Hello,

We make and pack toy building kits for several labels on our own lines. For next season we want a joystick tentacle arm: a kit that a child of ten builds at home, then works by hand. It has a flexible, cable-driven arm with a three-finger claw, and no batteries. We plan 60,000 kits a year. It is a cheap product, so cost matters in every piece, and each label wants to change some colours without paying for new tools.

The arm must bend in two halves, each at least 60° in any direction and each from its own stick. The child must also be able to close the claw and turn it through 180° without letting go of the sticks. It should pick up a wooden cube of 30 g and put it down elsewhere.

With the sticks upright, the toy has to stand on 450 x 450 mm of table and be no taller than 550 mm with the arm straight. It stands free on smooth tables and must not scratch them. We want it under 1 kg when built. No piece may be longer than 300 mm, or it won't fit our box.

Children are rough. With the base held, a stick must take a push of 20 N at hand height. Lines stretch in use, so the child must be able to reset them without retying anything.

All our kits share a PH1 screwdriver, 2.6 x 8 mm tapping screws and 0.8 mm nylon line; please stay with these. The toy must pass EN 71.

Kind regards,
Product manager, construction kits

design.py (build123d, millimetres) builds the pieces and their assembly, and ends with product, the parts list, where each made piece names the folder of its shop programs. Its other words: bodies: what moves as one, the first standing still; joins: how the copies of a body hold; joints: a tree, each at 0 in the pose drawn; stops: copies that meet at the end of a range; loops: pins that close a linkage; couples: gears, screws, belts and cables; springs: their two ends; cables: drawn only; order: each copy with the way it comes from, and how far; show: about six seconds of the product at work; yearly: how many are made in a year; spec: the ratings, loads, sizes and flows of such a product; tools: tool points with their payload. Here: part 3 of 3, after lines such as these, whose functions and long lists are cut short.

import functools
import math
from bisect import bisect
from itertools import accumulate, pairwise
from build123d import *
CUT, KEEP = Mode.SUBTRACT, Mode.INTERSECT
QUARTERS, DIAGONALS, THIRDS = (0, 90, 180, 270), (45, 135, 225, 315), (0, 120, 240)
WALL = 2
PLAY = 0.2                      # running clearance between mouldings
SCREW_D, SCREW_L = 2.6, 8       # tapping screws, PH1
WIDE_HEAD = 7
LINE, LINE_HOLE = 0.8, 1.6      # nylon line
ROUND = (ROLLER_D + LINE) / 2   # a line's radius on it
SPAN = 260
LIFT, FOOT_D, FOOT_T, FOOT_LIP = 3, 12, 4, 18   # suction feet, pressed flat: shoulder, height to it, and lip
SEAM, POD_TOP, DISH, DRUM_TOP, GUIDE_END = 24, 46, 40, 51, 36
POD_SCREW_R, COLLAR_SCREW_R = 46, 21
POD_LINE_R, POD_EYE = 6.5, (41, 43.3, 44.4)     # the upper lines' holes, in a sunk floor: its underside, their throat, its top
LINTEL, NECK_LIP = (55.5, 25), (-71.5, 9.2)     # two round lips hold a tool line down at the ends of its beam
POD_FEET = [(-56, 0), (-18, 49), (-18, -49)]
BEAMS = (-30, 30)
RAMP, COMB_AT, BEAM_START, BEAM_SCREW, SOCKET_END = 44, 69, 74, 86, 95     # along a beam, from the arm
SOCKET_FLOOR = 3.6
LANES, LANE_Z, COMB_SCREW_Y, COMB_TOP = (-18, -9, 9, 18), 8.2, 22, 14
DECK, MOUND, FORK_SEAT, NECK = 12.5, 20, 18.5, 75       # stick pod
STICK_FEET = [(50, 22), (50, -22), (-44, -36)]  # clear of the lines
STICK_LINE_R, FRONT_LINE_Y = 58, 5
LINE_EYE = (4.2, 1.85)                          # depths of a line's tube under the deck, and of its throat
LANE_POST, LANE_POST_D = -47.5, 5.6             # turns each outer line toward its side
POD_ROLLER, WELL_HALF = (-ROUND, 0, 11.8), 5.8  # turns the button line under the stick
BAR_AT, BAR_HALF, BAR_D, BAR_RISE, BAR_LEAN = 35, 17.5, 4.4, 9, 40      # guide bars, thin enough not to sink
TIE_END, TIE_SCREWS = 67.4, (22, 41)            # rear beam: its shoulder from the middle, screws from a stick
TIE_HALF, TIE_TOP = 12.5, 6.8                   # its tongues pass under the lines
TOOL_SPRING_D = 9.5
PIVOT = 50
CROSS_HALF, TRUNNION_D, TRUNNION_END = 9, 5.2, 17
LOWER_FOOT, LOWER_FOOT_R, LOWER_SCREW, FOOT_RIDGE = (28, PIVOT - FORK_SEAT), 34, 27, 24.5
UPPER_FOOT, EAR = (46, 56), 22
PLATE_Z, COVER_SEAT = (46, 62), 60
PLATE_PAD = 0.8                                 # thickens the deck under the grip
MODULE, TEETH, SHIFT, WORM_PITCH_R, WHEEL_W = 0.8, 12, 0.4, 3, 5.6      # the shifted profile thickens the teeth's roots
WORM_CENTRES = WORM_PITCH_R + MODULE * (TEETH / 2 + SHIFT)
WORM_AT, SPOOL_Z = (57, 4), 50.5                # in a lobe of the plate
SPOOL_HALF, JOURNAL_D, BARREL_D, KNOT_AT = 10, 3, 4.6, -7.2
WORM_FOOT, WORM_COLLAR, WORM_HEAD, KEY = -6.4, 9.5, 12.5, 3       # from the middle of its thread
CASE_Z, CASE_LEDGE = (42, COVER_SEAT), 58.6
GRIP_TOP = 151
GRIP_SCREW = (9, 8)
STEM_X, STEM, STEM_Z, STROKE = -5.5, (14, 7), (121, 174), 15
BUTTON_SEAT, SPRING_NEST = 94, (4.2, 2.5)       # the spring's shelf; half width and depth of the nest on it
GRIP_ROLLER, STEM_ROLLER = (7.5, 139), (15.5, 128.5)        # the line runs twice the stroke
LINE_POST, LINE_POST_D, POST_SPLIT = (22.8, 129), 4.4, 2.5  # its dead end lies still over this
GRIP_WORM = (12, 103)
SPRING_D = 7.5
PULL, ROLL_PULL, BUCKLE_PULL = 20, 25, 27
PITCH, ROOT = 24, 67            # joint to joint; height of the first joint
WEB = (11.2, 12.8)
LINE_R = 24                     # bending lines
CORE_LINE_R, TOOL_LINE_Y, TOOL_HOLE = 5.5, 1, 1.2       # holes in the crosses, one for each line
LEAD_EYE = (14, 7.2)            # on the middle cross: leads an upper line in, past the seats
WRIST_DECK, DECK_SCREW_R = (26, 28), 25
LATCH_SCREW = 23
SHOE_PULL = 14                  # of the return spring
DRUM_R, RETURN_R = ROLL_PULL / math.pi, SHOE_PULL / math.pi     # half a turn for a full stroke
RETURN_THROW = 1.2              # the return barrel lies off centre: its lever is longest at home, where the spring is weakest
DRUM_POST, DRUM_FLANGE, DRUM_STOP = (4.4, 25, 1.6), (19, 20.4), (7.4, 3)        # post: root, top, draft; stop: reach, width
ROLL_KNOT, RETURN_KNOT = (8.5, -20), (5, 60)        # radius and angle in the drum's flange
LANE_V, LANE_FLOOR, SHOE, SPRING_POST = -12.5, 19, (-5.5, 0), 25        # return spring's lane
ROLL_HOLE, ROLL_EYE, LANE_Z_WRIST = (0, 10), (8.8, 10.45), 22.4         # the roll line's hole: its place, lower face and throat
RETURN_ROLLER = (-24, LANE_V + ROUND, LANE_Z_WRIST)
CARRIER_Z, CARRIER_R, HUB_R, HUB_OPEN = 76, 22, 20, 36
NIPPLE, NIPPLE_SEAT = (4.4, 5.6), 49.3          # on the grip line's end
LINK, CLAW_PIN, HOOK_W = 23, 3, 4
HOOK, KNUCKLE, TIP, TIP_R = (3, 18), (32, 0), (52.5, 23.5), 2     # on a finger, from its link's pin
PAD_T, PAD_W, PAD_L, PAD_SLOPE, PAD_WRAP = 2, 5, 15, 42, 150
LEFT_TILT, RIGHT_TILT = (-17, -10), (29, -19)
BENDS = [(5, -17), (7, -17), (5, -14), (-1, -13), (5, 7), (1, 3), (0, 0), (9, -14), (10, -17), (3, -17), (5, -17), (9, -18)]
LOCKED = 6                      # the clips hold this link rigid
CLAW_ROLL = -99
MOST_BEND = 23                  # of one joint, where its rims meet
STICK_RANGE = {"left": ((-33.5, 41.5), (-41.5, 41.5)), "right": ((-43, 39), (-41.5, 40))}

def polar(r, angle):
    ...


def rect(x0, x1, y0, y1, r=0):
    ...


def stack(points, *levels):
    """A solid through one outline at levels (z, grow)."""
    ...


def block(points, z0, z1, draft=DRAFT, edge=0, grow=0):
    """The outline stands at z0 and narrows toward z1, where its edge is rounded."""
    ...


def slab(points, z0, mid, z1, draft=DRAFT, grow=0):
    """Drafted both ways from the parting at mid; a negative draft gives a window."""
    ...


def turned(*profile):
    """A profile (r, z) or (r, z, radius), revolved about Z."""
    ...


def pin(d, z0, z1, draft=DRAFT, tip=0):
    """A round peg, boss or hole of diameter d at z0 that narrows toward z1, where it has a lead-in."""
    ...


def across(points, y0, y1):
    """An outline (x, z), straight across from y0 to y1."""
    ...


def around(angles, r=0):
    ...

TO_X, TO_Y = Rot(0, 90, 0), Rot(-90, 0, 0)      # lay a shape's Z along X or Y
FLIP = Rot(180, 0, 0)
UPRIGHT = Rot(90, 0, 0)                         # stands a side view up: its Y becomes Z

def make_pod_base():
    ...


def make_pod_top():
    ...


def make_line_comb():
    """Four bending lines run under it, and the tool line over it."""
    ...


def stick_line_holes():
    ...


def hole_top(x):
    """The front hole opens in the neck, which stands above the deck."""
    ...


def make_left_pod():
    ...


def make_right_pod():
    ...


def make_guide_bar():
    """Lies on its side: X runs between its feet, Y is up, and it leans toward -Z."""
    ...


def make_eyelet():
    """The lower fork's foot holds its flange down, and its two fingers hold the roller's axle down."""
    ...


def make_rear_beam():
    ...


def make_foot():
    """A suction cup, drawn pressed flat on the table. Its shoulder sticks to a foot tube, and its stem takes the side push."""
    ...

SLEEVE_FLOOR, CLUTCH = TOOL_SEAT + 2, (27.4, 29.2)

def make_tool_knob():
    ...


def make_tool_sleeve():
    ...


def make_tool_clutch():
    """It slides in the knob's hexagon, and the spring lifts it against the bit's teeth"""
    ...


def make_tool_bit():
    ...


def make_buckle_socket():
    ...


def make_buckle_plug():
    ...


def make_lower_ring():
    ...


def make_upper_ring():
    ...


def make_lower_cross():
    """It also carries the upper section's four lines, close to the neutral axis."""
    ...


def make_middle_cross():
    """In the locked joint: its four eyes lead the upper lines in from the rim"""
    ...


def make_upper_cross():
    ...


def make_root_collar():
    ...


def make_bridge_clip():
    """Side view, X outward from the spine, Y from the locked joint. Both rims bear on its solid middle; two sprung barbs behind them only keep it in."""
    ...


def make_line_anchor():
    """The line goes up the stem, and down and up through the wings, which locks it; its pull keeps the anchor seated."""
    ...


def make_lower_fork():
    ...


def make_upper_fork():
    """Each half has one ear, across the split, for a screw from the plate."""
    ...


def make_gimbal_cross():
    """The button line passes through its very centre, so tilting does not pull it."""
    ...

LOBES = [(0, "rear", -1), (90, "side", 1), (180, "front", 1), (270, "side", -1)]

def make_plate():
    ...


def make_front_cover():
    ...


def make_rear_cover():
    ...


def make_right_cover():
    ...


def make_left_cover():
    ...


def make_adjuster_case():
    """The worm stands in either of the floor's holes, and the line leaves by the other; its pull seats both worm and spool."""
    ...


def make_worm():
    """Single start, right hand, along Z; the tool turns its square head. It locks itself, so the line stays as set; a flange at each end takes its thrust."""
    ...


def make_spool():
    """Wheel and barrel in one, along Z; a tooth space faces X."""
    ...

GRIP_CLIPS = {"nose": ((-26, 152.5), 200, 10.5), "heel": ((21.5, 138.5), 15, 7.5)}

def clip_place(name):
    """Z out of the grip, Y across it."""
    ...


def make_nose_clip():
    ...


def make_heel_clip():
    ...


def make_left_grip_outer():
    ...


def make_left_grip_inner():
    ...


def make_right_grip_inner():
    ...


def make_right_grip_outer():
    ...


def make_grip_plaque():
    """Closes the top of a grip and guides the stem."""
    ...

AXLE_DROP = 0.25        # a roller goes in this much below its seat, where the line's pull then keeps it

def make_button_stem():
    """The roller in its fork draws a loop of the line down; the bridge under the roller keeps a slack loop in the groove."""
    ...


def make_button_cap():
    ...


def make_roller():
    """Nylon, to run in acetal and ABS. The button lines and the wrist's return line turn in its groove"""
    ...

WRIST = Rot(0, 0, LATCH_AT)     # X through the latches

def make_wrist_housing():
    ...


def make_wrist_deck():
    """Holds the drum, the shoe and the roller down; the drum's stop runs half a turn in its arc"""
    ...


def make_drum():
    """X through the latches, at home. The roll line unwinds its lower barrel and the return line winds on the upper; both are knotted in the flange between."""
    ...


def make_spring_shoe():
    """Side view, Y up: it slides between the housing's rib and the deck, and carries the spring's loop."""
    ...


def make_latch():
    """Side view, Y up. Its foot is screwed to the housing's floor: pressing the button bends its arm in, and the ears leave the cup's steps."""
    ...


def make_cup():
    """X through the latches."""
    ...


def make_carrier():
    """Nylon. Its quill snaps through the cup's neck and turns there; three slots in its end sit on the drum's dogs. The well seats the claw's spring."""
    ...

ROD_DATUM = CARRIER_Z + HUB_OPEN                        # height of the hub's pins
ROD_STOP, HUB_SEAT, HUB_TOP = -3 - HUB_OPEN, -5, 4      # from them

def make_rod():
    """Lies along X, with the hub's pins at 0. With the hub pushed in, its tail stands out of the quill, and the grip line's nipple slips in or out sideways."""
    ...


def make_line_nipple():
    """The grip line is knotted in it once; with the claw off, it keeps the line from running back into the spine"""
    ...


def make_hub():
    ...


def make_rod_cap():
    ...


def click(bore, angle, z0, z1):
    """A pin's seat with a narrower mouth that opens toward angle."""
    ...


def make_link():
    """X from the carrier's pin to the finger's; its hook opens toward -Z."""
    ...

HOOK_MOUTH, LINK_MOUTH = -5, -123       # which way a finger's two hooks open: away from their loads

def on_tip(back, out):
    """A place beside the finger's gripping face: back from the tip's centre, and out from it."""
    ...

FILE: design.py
def make_finger():
    """Side view from the link's pin; cored from one side."""
    body = [(6, -5.5), (8, -7.4, 1), (17, -9, 25), (29, -6), (28, 5), (14, 5.4, 2)]
    heel = (42.2, 3.8)
    slope = math.degrees(math.atan2(TIP[1] - heel[1], TIP[0] - heel[0]))
    tip = [on_tip(PAD_L, TIP_R), heel, tuple(t + p for t, p in zip(TIP, polar(TIP_R - 0.05, slope - 90))), on_tip(0, TIP_R - 0.05)]
    with BuildPart() as part:
        add(slab([(0, -2), (1, -6, 1), (9, -6.4), (14, 3.6), (10, 3.6), (6.6, 10.5), (5.4, HOOK[1] - 1.6), (0.6, HOOK[1] - 1.6), (0.6, 14), (2.8, 7.5),
                  (2.6, 3)], -HOOK_W / 2, 0, HOOK_W / 2))
        with Locations((0, 0), HOOK):
            add(stack(rect(-3.1, 3.1, -3.1, 3.1, 3.05), (-HOOK_W / 2, 0), (HOOK_W / 2, 0)))
        add(slab(body, -4.5, 0, 4.5, 3))
        add(Pos(*KNUCKLE) * turned((0, -5.5), (7.25, -5.5, 0.5), (7.4, 0), (7.25, 5.5, 0.5), (0, 5.5)))
        add(slab([(32, 6.4), (37.5, 2.6), (42.4, 4.6), (41, 13.6), (35, 11.4, 5)], -1.9, 0, 1.9))
        add(slab(tip, -3.6, 0, 3.6, 0.6))
        add(Pos(*TIP) * turned((0, -3.6), (TIP_R - 0.04, -3.6), (TIP_R, 0), (TIP_R - 0.04, 3.6), (0, 3.6)))
        add(slab([(48, 13.6), (56.5, 17.8), (58.6, 21.4), (57.4, 22), (55.7, 19.8), (51, 18.8)], -1.8, 0, 1.8))     # guards the pad's end
        rib = block([(9.4, -7), (11, -7), (16.6, -0.5), (27, -0.7), (27, 0.5), (16, 0.7)], 3, -4.6, 0.6)
        add(block(body, -5, 2.4, 2, 0, -1.6) - Pos(*KNUCKLE) * pin(14.6, -6, 6, 0) - rib, mode=CUT)
        add(block([on_tip(PAD_L - 1.4, TIP_R - 1.5), (42.9, 7.8), on_tip(1.5, 0.4)], -4, 1.8, 1.5), mode=CUT)
        with Locations(KNUCKLE):
            add(turned((0, 6), (6.4, 6), (2.5, 1.5), (2.58, -6), (0, -6)), mode=CUT)
            add(turned((3.95, 0), (5.8, 1.6), (6, -6), (3.8, -6)).cut(*(Rot(0, 0, a) * block(rect(0, 8, -0.6, 0.6), 3, -7, 0.6) for a in (60, 180, 300))),
                mode=CUT)
        add(block(rect(18.5, 23.5, 1.2, 2.2, 0.4), 4.6, 4.1, 5), mode=CUT)
        add(block([(10.5, -8.5), (11.3, -8.5), (16.5, -0.5), (15.9, 5.8), (15.2, 5.8), (15.7, -0.3)], 4.6, 4.2, 5), mode=CUT)
        add(click(CLAW_PIN + PLAY, LINK_MOUTH, -3, 3), mode=CUT)
        add(Pos(*HOOK) * click(CLAW_PIN + PLAY, HOOK_MOUTH, -3, 3), mode=CUT)
    return part.part


def make_finger_pad():
    """A foam strip, wrapped round the tip, whose centre is the origin."""
    with BuildPart() as part:
        with BuildSketch(Plane.XY.offset(-PAD_W / 2)):
            with BuildLine():
                inner, outer, end = TIP_R, TIP_R + PAD_T, 90 - PAD_WRAP
                for r in (inner, outer):
                    Line((-PAD_L, r), (0, r))
                    CenterArc((0, 0), r, end, PAD_WRAP)
                Line((-PAD_L, inner), (-PAD_L, outer))
                Line(polar(inner, end), polar(outer, end))
            make_face()
        extrude(amount=PAD_W)
    return part.part


# ---------------------------------------------------------------- springs and screws

SPRINGS = {"Strong spring": (0.5, SPRING_D, 12, 33, STEM_Z[0] - BUTTON_SEAT),
           "Weak spring": (0.45, SPRING_D, 12, 33, STEM_Z[0] - BUTTON_SEAT),
           "Claw spring": (0.45, SPRING_D, 14, 53, HUB_OPEN + HUB_SEAT),
           "Tool spring": (0.6, TOOL_SPRING_D, 4, 15, CLUTCH[0] - SLEEVE_FLOOR),
           "Return spring": (0.45, 5.5, 16, 12, SPRING_POST - 1.3 - SHOE[1])}      # between shoe and post: its two loops reach on round them


def coil(name):
    wire, outside, _, _, fitted = SPRINGS[name]
    with BuildPart() as part:
        with BuildSketch():
            Circle(outside / 2)
            Circle(outside / 2 - wire, mode=CUT)
        extrude(amount=fitted)
    return part.part


def make_strong_spring():
    return coil("Strong spring")


def make_weak_spring():
    return coil("Weak spring")


def make_claw_spring():
    return coil("Claw spring")


def make_tool_spring():
    return coil("Tool spring")


def make_return_spring():
    return coil("Return spring")


def tapping_screw(flange):
    r = SCREW_D / 2
    with BuildPart() as part:
        add(turned((0, -SCREW_L), (0.25, -SCREW_L), (r, 2.1 - SCREW_L), (r, 0),
                   *([(flange / 2, 0), (flange / 2, 0.6), (2.45, 0.6)] if flange else [(2.45, 0)]), (2.45, 1.25), (1.65, 2.15), (0, 2.15)))
        with around((0, 90)):
            add(across([(-1.4, 2.2), (0, 0.6), (1.4, 2.2)], -0.3, 0.3), mode=CUT)
    return part.part


def make_screw():
    return tapping_screw(None)


def make_wide_screw():
    return tapping_screw(WIDE_HEAD)


# ---------------------------------------------------------------- where everything stands

BASE = Pos(0, 0, LIFT)
ARM = BASE * Rot(0, 0, 30)
SIDES = ("left", "right")
BEAM = {s: ARM * Rot(0, 0, a) for s, a in zip(SIDES, BEAMS)}
STAND = {s: BEAM[s] * Pos(SPAN, 0) for s in SIDES}
TIE = ARM * Pos(polar(SPAN, 30)[0], 0) * Rot(0, 0, 90)
TILT = {"left": LEFT_TILT, "right": RIGHT_TILT}
GIMBAL = {s: STAND[s] * Pos(0, 0, PIVOT) * Rot(0, TILT[s][0], 0) for s in SIDES}
STICK = {s: GIMBAL[s] * Rot(TILT[s][1], 0, 0) for s in SIDES}
GRIPS = {s: STICK[s] * UPRIGHT for s in SIDES}
PORT = {"left": -1, "right": 1}
BUCKLE_AT = 36          # along the taut line, from the lintel
BUCKLE_SLOPE = math.degrees(math.atan2(LINTEL[1] - NECK_LIP[1], SPAN + NECK_LIP[0] - LINTEL[0]))
TOOL_LINE = {s: BEAM[s] * Pos(LINTEL[0], 0, LINTEL[1] - LINE / 2) * Rot(0, BUCKLE_SLOPE, 0) for s in SIDES}
BUCKLE = {s: TOOL_LINE[s] * Pos(BUCKLE_AT, 0) for s in SIDES}

RINGS, CROSSES = [ARM * Pos(0, 0, ROOT - PITCH)], []        # the collar first, the wrist housing last
for about_x, about_y in BENDS:
    CROSSES.append(RINGS[-1] * Pos(0, 0, PITCH) * Rot(0, about_y, 0))
    RINGS.append(CROSSES[-1] * Rot(about_x, 0, 0))
HEAD = RINGS[-1]
INSIDE = HEAD * WRIST
CLAW = HEAD * Rot(0, 0, CLAW_ROLL)
HUB = CLAW * Pos(0, 0, ROD_DATUM)
CLIPS = [RINGS[LOCKED + 1] * Rot(0, 0, a) for a in DIAGONALS]
JAWS = [CLAW * Rot(0, 0, a) * Pos(0, 0, CARRIER_Z) for a in THIRDS]


def claw_angles(hub):
    """The link's and the finger's slope, with the hub's pins so far from the carrier's."""
    span, arm = math.hypot(HUB_R - CARRIER_R, hub), math.hypot(*HOOK)
    link = math.degrees(math.atan2(hub, HUB_R - CARRIER_R) - math.acos((LINK ** 2 + span ** 2 - arm ** 2) / (2 * LINK * span)))
    r, z = polar(LINK, link)
    return link, math.degrees(math.atan2(hub - z, HUB_R - CARRIER_R - r) - math.atan2(HOOK[1], HOOK[0]))


LINK_SLOPE, FINGER_SLOPE = claw_angles(HUB_OPEN)
LINKS = [j * Pos(CARRIER_R, 0) * Rot(0, -LINK_SLOPE, 0) * FLIP for j in JAWS]
FINGERS = [j * UPRIGHT * Pos(CARRIER_R, 0) * Pos(*polar(LINK, LINK_SLOPE)) * Rot(0, 0, FINGER_SLOPE) for j in JAWS]
ROLLERS = {s: [GRIPS[s] * Pos(*GRIP_ROLLER), GRIPS[s] * Pos(*STEM_ROLLER), STAND[s] * Pos(*POD_ROLLER) * UPRIGHT] for s in SIDES}
WRIST_ROLLER = INSIDE * Pos(*RETURN_ROLLER)

# five adjusters on each stick: four in the plate's lobes, and one in the grip
WORMS, SPOOLS = {s: [] for s in SIDES}, {s: [] for s in SIDES}
for s in SIDES:
    for angle, _, side in LOBES:
        WORMS[s].append(STICK[s] * Rot(0, 0, angle) * Pos(WORM_AT[0], side * WORM_AT[1], SPOOL_Z) * Rot(0, 0, 180))
        SPOOLS[s].append(STICK[s] * Rot(0, 0, angle) * Pos(WORM_AT[0] - WORM_CENTRES, 0, SPOOL_Z) * Rot(-90 * side, 0, 0))
    WORMS[s].append(GRIPS[s] * Pos(*GRIP_WORM) * Rot(0, 90 - 90 * PORT[s], 0) * Rot(0, 0, -90))
    SPOOLS[s].append(GRIPS[s] * Pos(GRIP_WORM[0] + WORM_AT[1], GRIP_WORM[1] - WORM_CENTRES) * Location(Plane((0, 0, 0), (0, 1, 0), (-1, 0, 0))))

if __name__ == "__main__":
    lower_ring, upper_ring, screw, wide_screw, foot = make_lower_ring(), make_upper_ring(), make_screw(), make_wide_screw(), make_foot()
    comb, guide_bar, eyelet, socket, plug = make_line_comb(), make_guide_bar(), make_eyelet(), make_buckle_socket(), make_buckle_plug()
    lower_fork, upper_fork, gimbal_cross = make_lower_fork(), make_upper_fork(), make_gimbal_cross()
    plate, case, worm, spool = make_plate(), make_adjuster_case(), make_worm(), make_spool()
    rear_cover, right_cover, front_cover, left_cover = make_rear_cover(), make_right_cover(), make_front_cover(), make_left_cover()
    plaque, nose_clip, heel_clip, stem, cap, roller = make_grip_plaque(), make_nose_clip(), make_heel_clip(), make_button_stem(), make_button_cap(), make_roller()
    lower_cross, upper_cross, clip, anchor = make_lower_cross(), make_upper_cross(), make_bridge_clip(), make_line_anchor()
    latch, link, finger, pad = make_latch(), make_link(), make_finger(), make_finger_pad()
    assembly = Compound(children=[
        ARM * make_pod_base(),  # Pod base-1
        ARM * make_pod_top(),  # Pod top-1
        *[BEAM[s] * Pos(COMB_AT, 0) * comb for s in SIDES],  # Line comb
        STAND["left"] * make_left_pod(),  # Left pod-1
        STAND["right"] * make_right_pod(),  # Right pod-1
        TIE * make_rear_beam(),  # Rear beam-1
        *[ARM * Pos(x, y, -LIFT) * foot for x, y in POD_FEET],  # Foot
        *[STAND[s] * Pos(x, -PORT[s] * y, -LIFT) * foot for s in SIDES for x, y in STICK_FEET],  # Foot
        *[STAND[s] * Rot(0, 0, a) * Pos(0, -BAR_AT, MOUND) * UPRIGHT * guide_bar for s in SIDES for a in (90, 270)],  # Guide bar
        *[STAND[s] * Pos(0, 0, FORK_SEAT) * eyelet for s in SIDES],  # Eyelet
        TIE * make_tool_sleeve(),  # Tool sleeve-1
        TIE * make_tool_bit(),  # Tool bit-1
        TIE * make_tool_clutch(),  # Tool clutch-1
        TIE * Pos(0, 0, SLEEVE_FLOOR) * make_tool_spring(),  # Tool spring-1
        TIE * make_tool_knob(),  # Tool knob-1
        *[BUCKLE[s] * socket for s in SIDES],  # Buckle socket
        *[BUCKLE[s] * plug for s in SIDES],  # Buckle plug
        *[STAND[s] * Pos(0, 0, PIVOT) * Rot(0, 0, a) * TO_Y * lower_fork for s in SIDES for a in (0, 180)],  # Lower fork
        *[GIMBAL[s] * gimbal_cross for s in SIDES],  # Gimbal cross
        *[STICK[s] * Rot(0, 0, a) * UPRIGHT * upper_fork for s in SIDES for a in (90, 270)],  # Upper fork
        *[STICK[s] * plate for s in SIDES],  # Plate
        *[STICK[s] * Rot(0, 0, a) * case for s in SIDES for a in QUARTERS],  # Adjuster case
        *[place * worm for s in SIDES for place in WORMS[s]],  # Worm
        *[place * spool for s in SIDES for place in SPOOLS[s]],  # Spool
        *[STICK[s] * rear_cover for s in SIDES],  # Rear cover
        *[STICK[s] * Rot(0, 0, 90) * right_cover for s in SIDES],  # Right cover
        *[STICK[s] * Rot(0, 0, 180) * front_cover for s in SIDES],  # Front cover
        *[STICK[s] * Rot(0, 0, 270) * left_cover for s in SIDES],  # Left cover
        GRIPS["left"] * make_left_grip_outer(),  # Left grip outer-1

        GRIPS["left"] * Rot(0, 180, 0) * make_left_grip_inner(),  # Left grip inner-1
        GRIPS["right"] * make_right_grip_inner(),  # Right grip inner-1
        GRIPS["right"] * Rot(0, 180, 0) * make_right_grip_outer(),  # Right grip outer-1
        *[STICK[s] * Pos(0, 0, GRIP_TOP) * plaque for s in SIDES],  # Grip plaque
        *[GRIPS[s] * clip_place("nose") * nose_clip for s in SIDES],  # Nose clip
        *[GRIPS[s] * clip_place("heel") * heel_clip for s in SIDES],  # Heel clip
        *[place * roller for place in (*ROLLERS["left"], *ROLLERS["right"], WRIST_ROLLER)],  # Roller
        *[GRIPS[s] * stem for s in SIDES],  # Button stem
        *[STICK[s] * Pos(STEM_X, 0, STEM_Z[1]) * cap for s in SIDES],  # Button cap
        STICK["left"] * Pos(STEM_X, 0, BUTTON_SEAT) * make_weak_spring(),  # Weak spring-1
        STICK["right"] * Pos(STEM_X, 0, BUTTON_SEAT) * make_strong_spring(),  # Strong spring-1
        RINGS[0] * make_root_collar(),  # Root collar-1
        *[place * lower_cross for place in CROSSES[:LOCKED]],  # Lower cross
        CROSSES[LOCKED] * make_middle_cross(),  # Middle cross-1
        *[place * upper_cross for place in CROSSES[LOCKED + 1:]],  # Upper cross
        *[RINGS[k] * lower_ring for k in (1, 2, 3, 5, 6)],  # Lower ring
        RINGS[4] * lower_ring,  # White lower ring-1
        *[RINGS[k] * upper_ring for k in (7, 9, 10, 11)],  # Upper ring
        RINGS[8] * upper_ring,  # White upper ring-1
        *[place * UPRIGHT * clip for place in CLIPS],  # Bridge clip
        *[end * Rot(0, 0, a) * Pos(LINE_R, 0, PITCH / 2 + 1.5) * anchor for end in (RINGS[LOCKED], HEAD) for a in QUARTERS],  # Line anchor
        HEAD * make_wrist_housing(),  # Wrist housing-1
        INSIDE * make_wrist_deck(),  # Wrist deck-1
        INSIDE * make_drum(),  # Drum-1
        INSIDE * Pos(0, LANE_V) * UPRIGHT * make_spring_shoe(),  # Spring shoe-1
        INSIDE * Pos(SHOE[1], LANE_V, LANE_Z_WRIST) * TO_X * make_return_spring(),  # Return spring-1
        *[INSIDE * Rot(0, 0, a) * UPRIGHT * latch for a in (0, 180)],  # Latch
        INSIDE * make_cup(),  # Cup-1
        JAWS[0] * make_carrier(),  # Carrier-1
        JAWS[0] * make_claw_spring(),  # Claw spring-1
        HUB * Rot(0, -90, 0) * make_rod(),  # Rod-1
        CLAW * Pos(0, 0, NIPPLE_SEAT) * make_line_nipple(),  # Line nipple-1
        HUB * make_hub(),  # Hub-1
        HUB * Pos(0, 0, HUB_TOP) * make_rod_cap(),  # Rod cap-1
        *[place * link for place in LINKS],  # Link
        *[place * finger for place in FINGERS],  # Finger
        *[place * Pos(*TIP) * Rot(0, 0, PAD_SLOPE) * pad for place in FINGERS],  # Finger pad
        *[RINGS[0] * Pos(*polar(COLLAR_SCREW_R, a), WEB[1]) * screw for a in DIAGONALS[1::2]],  # Screw
        *[BEAM[s] * Pos(COMB_AT, y, SOCKET_FLOOR - 1.6) * FLIP * screw for s in SIDES for y in (-COMB_SCREW_Y, COMB_SCREW_Y)],  # Screw
        *[ARM * Pos(*polar(POD_SCREW_R, a), SEAM - WALL) * FLIP * screw for a in QUARTERS],  # Screw
        *[STAND[s] * Pos(0, y, FORK_SEAT - WALL) * FLIP * screw for s in SIDES for y in (-LOWER_SCREW, LOWER_SCREW)],  # Screw
        *[STICK[s] * Pos(0, y, UPPER_FOOT[1] + WALL) * screw for s in SIDES for y in (-EAR, EAR)],  # Screw
        *[BEAM[s] * Pos(BEAM_SCREW, 0, SOCKET_FLOOR - 1.6) * FLIP * screw for s in SIDES],  # Screw
        *[TIE * Pos(end * (SPAN / 2 - r), 0, TIE_TOP - WALL) * FLIP * screw for end in (-1, 1) for r in TIE_SCREWS],  # Screw
        *[INSIDE * Pos(0, y, WRIST_DECK[1]) * screw for y in (-DECK_SCREW_R, DECK_SCREW_R)],  # Screw
        HUB * Pos(0, 0, HUB_TOP + 1.5) * screw,  # Screw
        *[INSIDE * Pos(x, 0, WEB[0]) * FLIP * screw for x in (LATCH_SCREW, -LATCH_SCREW)],  # Screw
        *[GIMBAL[s] * Rot(0, 0, a) * Pos(TRUNNION_END, 0) * TO_X * wide_screw for s in SIDES for a in QUARTERS],  # Wide screw
        *[STICK[s] * Pos(end * GRIP_SCREW[0], -end * GRIP_SCREW[1], PLATE_Z[1] - WALL - PLATE_PAD) * FLIP * wide_screw for s in SIDES for end in (-1, 1)],  # Wide screw
    ])


# ---------------------------------------------------------------- the product

def at(place, x=0, y=0, z=0):
    return [round(v, 3) for v in (place * Pos(x, y, z)).position]


def way(place, x=0, y=0, z=1):
    return [round(v, 5) for v in ((place * Pos(x, y, z)).position - place.position).normalized()]


def copies(name, *numbers):
    return [f"{name}-{n}" for n in numbers]


def put(names, place=BASE, x=0, y=0, z=1, travel=40):
    return {"put": [names] if isinstance(names, str) else names, "from": way(place, x, y, z), "travel": travel}


def group(name, first, *steps):
    return {"group": name, "steps": [{"put": [first]}, *steps]}


ABS, ACETAL, NYLON = "ABS", "acetal (POM)", "PA6"
GREY, YELLOW, WHITE, ORANGE = "#4a4b4d plastic", "#fbb90c plastic", "#ececea plastic", "#e8590f plastic"
MOULDED = {(ABS, GREY): ["Pod base", "Pod top", "Left pod", "Right pod", "Rear beam", "Lower fork", "Upper fork", "Tool sleeve"],
           (ABS, YELLOW): ["Lower ring", "Upper ring", "Cup", "Finger", "Front cover", "Rear cover", "Left cover", "Right cover", "Left grip outer",
                           "Left grip inner", "Right grip outer", "Right grip inner"],
           (ABS, WHITE): ["Root collar", "Wrist housing", "Wrist deck", "Hub", "Plate", "Adjuster case", "Grip plaque", "Tool bit"],
           (ABS, "#c4c4c2 plastic"): ["Tool knob"],
           (ABS, ORANGE): ["Guide bar", "Nose clip", "Heel clip", "Button cap"],
           (ACETAL, ORANGE): ["Lower cross", "Middle cross", "Upper cross", "Bridge clip", "Line anchor", "Line nipple", "Line comb", "Eyelet", "Worm",
                              "Spool", "Latch", "Rod", "Rod cap", "Buckle plug", "Buckle socket", "Tool clutch"],
           (ACETAL, WHITE): ["Gimbal cross", "Drum"],
           (ACETAL, GREY): ["Link", "Button stem", "Spring shoe"],
           (NYLON, ORANGE): ["Roller"],
           (NYLON, WHITE): ["Carrier"],
           ("TPU", "#26272a plastic"): ["Foot"]}
pieces = {name: {"folder": name.lower().replace(" ", "_"), "material": material, "finish": finish} for (material, finish), names in MOULDED.items()
          for name in names}
pieces |= {f"White {name.lower()}": {**pieces[name], "finish": WHITE} for name in ("Lower ring", "Upper ring")}
pieces["Finger pad"] = {"folder": "finger_pad", "material": "foam", "finish": "black foam"}
pieces |= {name: {"folder": name.lower().replace(" ", "_"), "material": "spring steel", "finish": "nickel steel"} for name in SPRINGS}
pieces["Screw"] = {"bought": f"TAPPING {SCREW_D}x{SCREW_L}"}
pieces["Wide screw"] = {"bought": f"washer-head tapping screw {SCREW_D} x {SCREW_L}, PH1", "material": "cold-heading steel C10C", "finish": "zinc steel",
                        "grams": 0.6,
                        "threads": [{"male": True, "d": SCREW_D, "pitch": -1.17, "from": [0, 0, 0], "to": [0, 0, -SCREW_L]}]}

bodies, joints, couples, joins, stops, springs, loops, order = {"base": ["Pod base-1"]}, [], [], [], [], [], [], []


def joint(name, kind, on, moves, place, axis, **more):
    joints.append({"name": name, "type": kind, "on": on, "moves": moves, "at": at(place), "axis": way(place, *axis), **more})


def pulled(follower, drive, ratio):
    couples.append({"follows": follower, "drive": drive, "ratio": round(ratio, 4), "cable": True})


X, Y, Z, DOWN = (1, 0, 0), (0, 1, 0), (0, 0, 1), (0, 0, -1)
SHELLS = {"left": ("Left grip outer-1", "Left grip inner-1"), "right": ("Right grip inner-1", "Right grip outer-1")}       # with the pegs, and its mate
BUTTON_SPRING = {"left": "Weak spring-1", "right": "Strong spring-1"}

# The two sticks. A hand holds each one; let go, it falls past its working range until it lies on a guide bar, the lower fork or the pod.
for i, s in enumerate(SIDES):
    n, pod, (pegged, mate), stick, grip = i + 1, f"{s.title()} pod-1", SHELLS[s], STICK[s], GRIPS[s]
    pair = lambda name, first=1: copies(name, first + 2 * i, first + 2 * i + 1)
    cases, covers = copies("Adjuster case", *range(4 * i + 1, 4 * i + 5)), [f"{c} cover-{n}" for c in ("Rear", "Right", "Front", "Left")]
    trunnion_screws, clips = copies("Wide screw", *range(4 * i + 1, 4 * i + 5)), [f"Nose clip-{n}", f"Heel clip-{n}"]
    grip_roller, stem_roller, pod_roller = copies("Roller", *range(3 * i + 1, 3 * i + 4))
    bodies[f"{s} gimbal"] = [f"Gimbal cross-{n}", *trunnion_screws]
    bodies[f"{s} stick"] = [f"Plate-{n}", *pair("Upper fork"), *pair("Screw", 15), *pair("Wide screw", 9), *cases, *covers, pegged, mate, *clips,
                            f"Grip plaque-{n}", grip_roller, BUTTON_SPRING[s]]
    bodies[f"{s} button"] = [f"Button stem-{n}", f"Button cap-{n}", stem_roller]
    bodies[f"{s} buckle"] = [f"Buckle socket-{n}", f"Buckle plug-{n}"]
    pitch, roll = TILT[s]
    # with the other stick upright, the claw clears the table
    raised = {f"{SIDES[1 - i]} {axis}": -tilt for axis, tilt in zip(("pitch", "roll"), TILT[SIDES[1 - i]])}
    joint(f"{s} pitch", "hinge", "base", f"{s} gimbal", GIMBAL[s], Y, range=[end - pitch for end in STICK_RANGE[s][0]], after={f"{s} roll": -roll, **raised},
          holds_by="posed")
    joint(f"{s} roll", "hinge", f"{s} gimbal", f"{s} stick", GIMBAL[s], X, range=[end - roll for end in STICK_RANGE[s][1]],
          after={f"{s} pitch": -pitch, **raised}, holds_by="posed")
    joint(f"{s} button", "slide", f"{s} stick", f"{s} button", stick * Pos(STEM_X, 0, GRIP_TOP), DOWN, range=[0, STROKE])
    joint(f"{s} buckle", "slide", "base", f"{s} buckle", BUCKLE[s], X, range=[0, BUCKLE_PULL], slack=True)
    stops += [{"joint": f"{s} button", "at": end, "between": [f"Button stem-{n}", mate]} for end in (0, STROKE)]
    springs.append({"copy": BUTTON_SPRING[s], "from": [f"{s} stick", at(stick, STEM_X, 0, BUTTON_SEAT)],
                    "to": [f"{s} button", at(stick, STEM_X, 0, STEM_Z[0])]})
    for k, (worm_place, spool_place) in enumerate(zip(WORMS[s], SPOOLS[s]), 5 * i + 1):
        bodies[f"worm {k}"], bodies[f"spool {k}"] = [f"Worm-{k}"], [f"Spool-{k}"]
        joint(f"worm {k}", "hinge", f"{s} stick", f"worm {k}", worm_place, Z)
        joint(f"spool {k}", "hinge", f"{s} stick", f"spool {k}", spool_place, Z)
        hand = -round(Vector(way(spool_place, *Y)).dot(Vector(way(worm_place))))
        couples.append({"follows": f"spool {k}", "drive": f"worm {k}", "ratio": hand / TEETH, "between": [f"Spool-{k}", f"Worm-{k}"]})
        order.append(group(f"adjuster {k}", f"Worm-{k}", put(f"Spool-{k}", worm_place, 1, 0, 0, 15)))
    joins += [[f"Button cap-{n}", f"Button stem-{n}", "snap"], [f"Buckle plug-{n}", f"Buckle socket-{n}", "snap"],
              *([c, shell, "snap"] for c in clips for shell in (pegged, mate)), *([c, f"Plate-{n}", "snap"] for c in covers),
              *([bar, pod, "snap"] for bar in pair("Guide bar"))]
    halves = zip(pair("Upper fork") + trunnion_screws[::2] + pair("Lower fork") + trunnion_screws[1::2], (0, 180, 0, 180, 90, 270, 90, 270))
    order += [
        group(f"{s} button", f"Button stem-{n}", put(f"Grip plaque-{n}", stick), put(f"Button cap-{n}", stick), put(BUTTON_SPRING[s], stick, z=-1),
              {"put": [stem_roller], "path": [[round(far * v, 3) for v in way(stick, *axis)] for far, axis in ((AXLE_DROP, DOWN), (12, X))]}),
        group(f"{s} grip", mate, put(grip_roller, grip), put(f"@adjuster {5 * n}", grip), put(f"@{s} button", grip), put(pegged, grip),
              *(put(c, grip * clip_place(name), travel=20) for c, name in zip(clips, GRIP_CLIPS))),
        group(f"{s} handle", f"Plate-{n}", put(cases, stick), *(put(f"@adjuster {5 * i + k}", stick) for k in (1, 2, 3, 4)), put(covers, stick),
              put(f"@{s} grip", stick), put(pair("Wide screw", 9), stick, z=-1)),
        group(f"{s} gimbal", f"Gimbal cross-{n}", *(put(name, GIMBAL[s], *polar(1, a), 0) for name, a in halves)),
        group(f"{s} joystick", pod, put(pod_roller), put(f"Eyelet-{n}"), put(f"@{s} gimbal", travel=90), put(pair("Screw", 11), z=-1),
              *({"put": [bar], "path": [[0, 0, 8], [round(40 * v, 2) for v in way(STAND[s], end, 0, 0)]]} for bar, end in zip(pair("Guide bar"), (1, -1))),
              put(f"@{s} handle", stick, travel=60), put(pair("Screw", 15), stick, travel=30)),
        group(f"{s} buckle", f"Buckle socket-{n}", put(f"Buckle plug-{n}", BUCKLE[s], *X, travel=15))]

# The spine: each universal joint is two hinges, pulled by its section's stick.
RING_COPIES = ["Root collar-1", *copies("Lower ring", 1, 2, 3), "White lower ring-1", *copies("Lower ring", 4, 5), "Upper ring-1", "White upper ring-1",
               *copies("Upper ring", 2, 3, 4), "Wrist housing-1"]
CROSS_COPIES = [*copies("Lower cross", *range(1, 7)), "Middle cross-1", *copies("Upper cross", *range(1, 6))]
RING_BODY = ["base", *(f"ring {k - (k == LOCKED + 1)}" for k in range(1, 12)), "wrist"]
CROSS_BODY = [RING_BODY[k] if k == LOCKED else f"cross {k + 1}" for k in range(12)]     # the four clips make two rings and their cross one body
SENSE = {"left": {"pitch": 1, "roll": -1}, "right": {"pitch": -1, "roll": -1}}
SECTION = {"left": BENDS[:LOCKED], "right": BENDS[LOCKED + 1:]}
spine = []


def share(s, drive, angle):
    """A joint's degrees for one of its stick: the lines' radii give the section's, and each joint takes a part by the room that it has."""
    ratio, axis = SENSE[s][drive] * STICK_LINE_R / LINE_R, drive == "roll"
    bends = [ratio * (end - TILT[s][axis]) for end in STICK_RANGE[s][axis]]
    room = lambda a: min((math.copysign(MOST_BEND, bend) - a) / bend for bend in bends)
    return ratio * room(angle) / sum(room(pose[not axis]) for pose in SECTION[s])


for k, bend in enumerate(BENDS):
    bodies.setdefault(CROSS_BODY[k], []).append(CROSS_COPIES[k])
    bodies.setdefault(RING_BODY[k + 1], []).append(RING_COPIES[k + 1])
    joins += [[CROSS_COPIES[k], ring_copy, "snap"] for ring_copy in RING_COPIES[k:k + 2]]
    spine += [put(CROSS_COPIES[k], RINGS[k], travel=25), put("@wrist" if k == 11 else RING_COPIES[k + 1], RINGS[k + 1], travel=25)]
    if k == LOCKED - 1:
        spine.append(put(copies("Line anchor", 1, 2, 3, 4), RINGS[LOCKED], travel=20))
    if k == LOCKED:
        spine += [put(f"Bridge clip-{c + 1}", place, 1, 0, 0, 25) for c, place in enumerate(CLIPS)]
        continue
    s = SIDES[k > LOCKED]
    for name, on, moves, axis, drive in ((f"joint {k + 1} fore", RING_BODY[k], CROSS_BODY[k], Y, "pitch"),
                                         (f"joint {k + 1} side", CROSS_BODY[k], RING_BODY[k + 1], X, "roll")):
        angle = bend[drive == "pitch"]
        joint(name, "hinge", on, moves, CROSSES[k], axis, range=[-MOST_BEND - angle, MOST_BEND - angle])
        pulled(name, f"{s} {drive}", share(s, drive, angle))
bodies[RING_BODY[LOCKED]] += copies("Bridge clip", 1, 2, 3, 4) + copies("Line anchor", 1, 2, 3, 4)
joins += [[c, ring_copy, "snap"] for c in copies("Bridge clip", 1, 2, 3, 4) for ring_copy in RING_COPIES[LOCKED:LOCKED + 2]]

# Wrist and claw
bodies["wrist"] += ["Wrist deck-1", "Cup-1", "Return spring-1", "Roller-7", *copies("Latch", 1, 2), *copies("Line anchor", 5, 6, 7, 8),
                    *copies("Screw", 25, 26, 28, 29)]
bodies |= {"spindle": ["Drum-1", "Carrier-1", "Claw spring-1"], "shoe": ["Spring shoe-1"], "rod": ["Rod-1", "Line nipple-1", "Hub-1", "Rod cap-1", "Screw-27"]}
joint("wrist roll", "hinge", "wrist", "spindle", JAWS[0], Z, range=[0, 180])
joint("shoe", "slide", "wrist", "shoe", INSIDE * Pos(SHOE[1], LANE_V, LANE_Z_WRIST), (-1, 0, 0), range=[0, SHOE_PULL])
joint("grip", "slide", "spindle", "rod", JAWS[0], DOWN, range=[0, PULL])
pulled("wrist roll", "right button", 180 / STROKE)
pulled("grip", "left button", PULL / STROKE)
pulled("shoe", "wrist roll", SHOE_PULL / 180)
stops += [{"joint": "grip", "at": 0, "between": ["Rod-1", "Carrier-1"]},
          *({"joint": "wrist roll", "at": end, "between": ["Drum-1", "Wrist deck-1"]} for end in (0, 180))]
springs += [{"copy": "Claw spring-1", "from": ["spindle", at(JAWS[0])], "to": ["rod", at(HUB, z=HUB_SEAT)]},
            {"copy": "Return spring-1", "from": ["shoe", at(INSIDE, SHOE[1], LANE_V, LANE_Z_WRIST)],
             "to": ["wrist", at(INSIDE, SPRING_POST - 1.3, LANE_V, LANE_Z_WRIST)]}]
for k, (link_place, finger_place) in enumerate(zip(LINKS, FINGERS), 1):
    bodies[f"link {k}"], bodies[f"finger {k}"] = [f"Link-{k}"], [f"Finger-{k}", f"Finger pad-{k}"]
    joint(f"link {k}", "hinge", "spindle", f"link {k}", link_place, Y)
    joint(f"finger {k}", "hinge", "rod", f"finger {k}", finger_place * Pos(*HOOK), Z)
    loops.append({"between": [f"link {k}", f"finger {k}"], "at": at(finger_place), "axis": way(finger_place)})
    joins += [[f"Finger pad-{k}", f"Finger-{k}", "glue"], [f"Finger-{k}", "Hub-1", "snap"], [f"Link-{k}", "Carrier-1", "snap"]]
    order.append(group(f"finger {k}", f"Finger-{k}", put(f"Finger pad-{k}", finger_place, *polar(1, PAD_SLOPE + 25), 0, 20)))
# Pressing both latches in frees the claw: its quill slides off the drum's dogs, and with the hub pushed in the nipple slips out of the rod.
joins += [["Carrier-1", "Cup-1", "snap"], ["Latch-1", "Cup-1", "snap"], ["Latch-2", "Cup-1", "snap"], ["Tool knob-1", "Tool sleeve-1", "snap"],
          ["Tool sleeve-1", "Rear beam-1", "rests"],
          *([f"Foot-{k + 1}", ("Pod base-1", "Left pod-1", "Right pod-1")[k // 3], "glue"] for k in range(9))]
swing = round(LINK_MOUTH + 180 - LINK_SLOPE + FINGER_SLOPE, 1)      # a link is hooked in its finger, then swung onto the carrier
order += [
    group("tool", "Tool sleeve-1", put("Tool spring-1"), put("Tool clutch-1"), put("Tool bit-1"), put("Tool knob-1")),
    group("rod", "Rod-1", put("Line nipple-1", CLAW, x=-1, z=0, travel=12)),
    group("hub", "Hub-1", *(put(f"@finger {k}", place, *polar(1, HOOK_MOUTH + 180), 0, 8) for k, place in enumerate(FINGERS, 1))),
    group("claw", "Cup-1", put("Carrier-1", CLAW, travel=50), put("@rod", CLAW, z=-1, travel=90), put("Claw spring-1", CLAW, travel=50),
          put("@hub", CLAW), put("Rod cap-1", CLAW, travel=70), put("Screw-27", CLAW, travel=70),
          *(put(f"Link-{k}", place, *polar(1, LINK_MOUTH), 0, 12) | {"turn": {"at": at(place), "axis": way(place), "angle": swing}}
            for k, place in enumerate(FINGERS, 1))),
    group("wrist", "Wrist housing-1", put(copies("Line anchor", 5, 6, 7, 8), HEAD), put(copies("Latch", 1, 2), HEAD), put(copies("Screw", 28, 29), HEAD, z=-1),
          put(["Drum-1", "Roller-7"], HEAD), put("Spring shoe-1", HEAD), put("Return spring-1", HEAD), put("Wrist deck-1", HEAD),
          put(copies("Screw", 25, 26), HEAD)),
    group("arm", "Pod top-1", put("Root collar-1"), put(copies("Screw", 1, 2)), *spine),
    {"put": ["Pod base-1"]}, put(copies("Line comb", 1, 2)), put(copies("Screw", 3, 4, 5, 6), z=-1), put("@arm"), put(copies("Screw", 7, 8, 9, 10), z=-1),
    put("@left joystick"), put("@right joystick"), put(copies("Screw", 19, 20), z=-1), put("Rear beam-1", z=-1), put(copies("Screw", 21, 22, 23, 24), z=-1),
    put(copies("Foot", *range(1, 10)), z=-1, travel=10), put("@left buckle"), put("@right buckle"), put("@claw", HEAD), put("@tool")]


# Lines. There is no supply, board or sensor: the hands are the only drive.
# The builder threads and knots them as each ring, spool and drum goes in; the order lists only the pieces
def line(*corners):
    """A taut line through (body, point); it turns on a small radius where it turns sharply."""
    points, through = [Vector(p) for _, p in corners], []
    for k, (body, _) in enumerate(corners):
        here = points[k]
        a, b = here - points[k - 1] if k else points[1] - here, points[k + 1] - here if k + 1 < len(points) else here - points[k - 1]
        lead, turn = min(2.5, 0.4 * a.length, 0.4 * b.length), a.get_angle(b)
        a, b = a.normalized(), b.normalized()
        for p, d in ((here - a * lead, a), (here + b * lead, b)) if turn > 28 else ((here, (a + b).normalized()),):
            through.append([body, [round(v, 2) for v in p], [round(v, 3) for v in d]])
    return {"d": LINE, "finish": "#f2f2f2 plastic", "through": through}


def over(body, place, r, start, end, rise=0):
    """Round a roller, post or barrel, between two angles about its Z."""
    steps = math.ceil(abs(end - start) / 24)
    return [(body, at(place, *polar(r + 0.05, start + (end - start) * k / steps), rise * k / steps)) for k in range(steps + 1)]


LOBE_LANE = {0: LANES[1], 90: LANES[3], 180: LANES[2], 270: LANES[0]}


def to_lobe(s, lobe, start):
    """From its hole in the arm pod, over the crest, along a beam and up to a spool."""
    lane, hole, place, k = LOBE_LANE[lobe], stick_line_holes()[lobe // 90], STICK[s] * Rot(0, 0, lobe), lobe // 90
    x, y = WORM_AT[0] - WORM_CENTRES + (BARREL_D + LINE) / 2, -WORM_AT[1] * LOBES[k][2]
    source, comb, top = (BEAM[s].inverse() * ARM * Pos(*start)).position, COMB_AT - 1.5, hole_top(hole[0])
    crest, low = source.Y + (lane - source.Y) * (RAMP - source.X) / (comb - source.X), top - LINE_EYE[0] - 0.5
    guide = [(LANE_POST + 1, lane - math.copysign(0.5, lane))] if lobe % 180 else [] if lobe else [(POD_ROLLER[0] + 1, -WELL_HALF - LINE / 2)]
    return [("base", at(ARM, *start)), ("base", at(BEAM[s], RAMP, crest, SEAM + 0.6)), ("base", at(BEAM[s], comb, lane, LANE_Z - 0.3)),
            *(("base", at(STAND[s], *spot, low)) for spot in (*guide, hole)), ("base", at(STAND[s], *hole, top - 0.5)),
            *((f"{s} stick", at(place, WORM_AT[0], y, z)) for z in (CASE_Z[0], SPOOL_Z + WORM_FOOT)), (f"{s} stick", at(place, x, y, SPOOL_Z))]


def pulling_lobe(s, angle):
    """The lobe that lifts the line on that side of the spine."""
    return (angle + 180) % 360 if SENSE[s]["roll" if angle % 180 else "pitch"] > 0 else angle


def to_buckle(s):
    """From the spool in a grip over the post and two rollers, down through the gimbal, under the pod's roller and along the beam."""
    (in_grip, in_stem, in_pod), grip, stick, post = ROLLERS[s], GRIPS[s], f"{s} stick", (LINE_POST_D + LINE) / 2
    gap = Vector(LINE_POST) - Vector(STEM_ROLLER)
    slant = math.degrees(math.atan2(gap.X, gap.Y) - math.asin((post + ROUND) / gap.length))
    return [(stick, at(grip, LINE_POST[0], GRIP_WORM[1] - WORM_CENTRES + (BARREL_D + LINE) / 2)), *over(stick, grip * Pos(*LINE_POST), post, 0, 180 - slant),
            *over(f"{s} button", in_stem, ROUND, -slant, -180), *over(stick, in_grip, ROUND, 0, 180), (stick, at(STICK[s], z=PLATE_Z[1])),
            (f"{s} gimbal", at(GIMBAL[s], z=1)), (f"{s} gimbal", at(GIMBAL[s], z=-1)), ("base", at(STAND[s], z=PIVOT - FOOT_RIDGE)),
            *over("base", in_pod, ROUND, 0, -90), ("base", at(STAND[s], NECK_LIP[0], 0, NECK_LIP[1] - LINE / 2)), (f"{s} buckle", at(BUCKLE[s], 13.5))]


def from_buckle(s):
    """Into the arm pod and up the spine's centre."""
    y = PORT[s] * TOOL_LINE_Y
    route = [(f"{s} buckle", at(BUCKLE[s], -14.5)), ("base", at(TOOL_LINE[s], -0.6)), ("base", at(ARM, -0.3, 0.4 * y, POD_EYE[0] - 0.2))]
    for k in range(12):
        route += [(RING_BODY[k], at(RINGS[k], 0, y, PITCH / 2)), (CROSS_BODY[k], at(CROSSES[k], 0, y))]
    return route


cables = []
for a in QUARTERS:
    rim, core = polar(LINE_R, a), polar(CORE_LINE_R, a + 45)
    cables.append(line((RING_BODY[LOCKED], at(RINGS[LOCKED], *rim, 16)), *((RING_BODY[k], at(RINGS[k], *rim, PITCH / 2)) for k in range(LOCKED, -1, -1)),
                       *to_lobe("left", pulling_lobe("left", a), (*rim, GUIDE_END - 0.5))))
    cables.append(line(("wrist", at(HEAD, *rim, 16)), *((RING_BODY[k], at(RINGS[k], *rim, PITCH / 2)) for k in range(12, LOCKED + 1, -1)),
                       (RING_BODY[LOCKED], at(RINGS[LOCKED + 1], *rim, PITCH / 2 - 1.7)), (RING_BODY[LOCKED], at(CROSSES[LOCKED] * Rot(0, 0, a), *LEAD_EYE, 0.7)),
                       *((CROSS_BODY[k], at(CROSSES[k], *core)) for k in range(LOCKED - 1, -1, -1)),
                       *to_lobe("right", pulling_lobe("right", a), (*polar(POD_LINE_R, a + 45), POD_EYE[0] - 0.2))))
cables.append(line(*to_buckle("left"), *from_buckle("left"), ("wrist", at(HEAD, z=WEB[0])), ("wrist", at(HEAD, z=DRUM_POST[1])),
                   ("rod", at(CLAW, z=NIPPLE_SEAT + 2))))
cables.append(line(*to_buckle("right"), *from_buckle("right"), (CROSS_BODY[-1], at(CROSSES[-1], -0.3, TOOL_LINE_Y + 0.3, 1.6)),
                   *(("wrist", at(INSIDE, *ROLL_HOLE, z)) for z in (ROLL_EYE[0] + 0.6, WEB[1] + 0.6)),
                   *over("wrist", INSIDE * Pos(0, 0, WEB[1] + 1.2), DRUM_R, 50, ROLL_KNOT[1] - 360 + 15, DRUM_FLANGE[0] - WEB[1] - 2),
                   ("spindle", at(INSIDE, *polar(*ROLL_KNOT), DRUM_FLANGE[0] - 0.5))))
cables.append(line(("shoe", at(INSIDE, SHOE[0], LANE_V, LANE_Z_WRIST)), *over("wrist", WRIST_ROLLER, ROUND, -90, -270),
                   *over("wrist", INSIDE * Pos(0, -RETURN_THROW, LANE_Z_WRIST), RETURN_R, -90, RETURN_KNOT[1] - 40, -1),
                   ("spindle", at(INSIDE, *polar(*RETURN_KNOT), DRUM_FLANGE[1] + 0.6))))

product = {
    "name": "Joystick tentacle arm kit",
    "yearly": 60000,
    "pieces": pieces, "bodies": bodies, "joins": joins, "joints": joints, "stops": stops, "loops": loops, "couples": couples, "springs": springs,
    "cables": cables, "order": order,
    "tools": [{"on": "Hub-1", "at": at(HUB, z=35), "payload_kg": 0.03}],
    "show": [{"move": {"left button": STROKE, "left buckle": BUCKLE_PULL}, "seconds": 0.7},
             {"move": {"left pitch": 9, "left roll": 13, "right pitch": -20, "right roll": 19}, "seconds": 1.4},
             {"move": {"left pitch": 2, "left roll": 29, "right pitch": -14, "right roll": 42, "right button": STROKE, "right buckle": BUCKLE_PULL}, "seconds": 1.4},
             {"move": {"left button": 0, "left buckle": 0}, "seconds": 0.6},
             {"move": {"left pitch": 7, "left roll": 10, "right pitch": -14, "right roll": 15, "right button": 0, "right buckle": 0}, "seconds": 1},
             {"move": {"left pitch": 0, "left roll": 0, "right pitch": 0, "right roll": 0}, "seconds": 1.1}],
    "spec": {"grams": 850,
             "work": [{"drive": "left button", "by": "finger", "out": "grip", "travel": PULL},
                      {"drive": "right button", "by": "finger", "out": "wrist roll", "travel": 180}]},
}
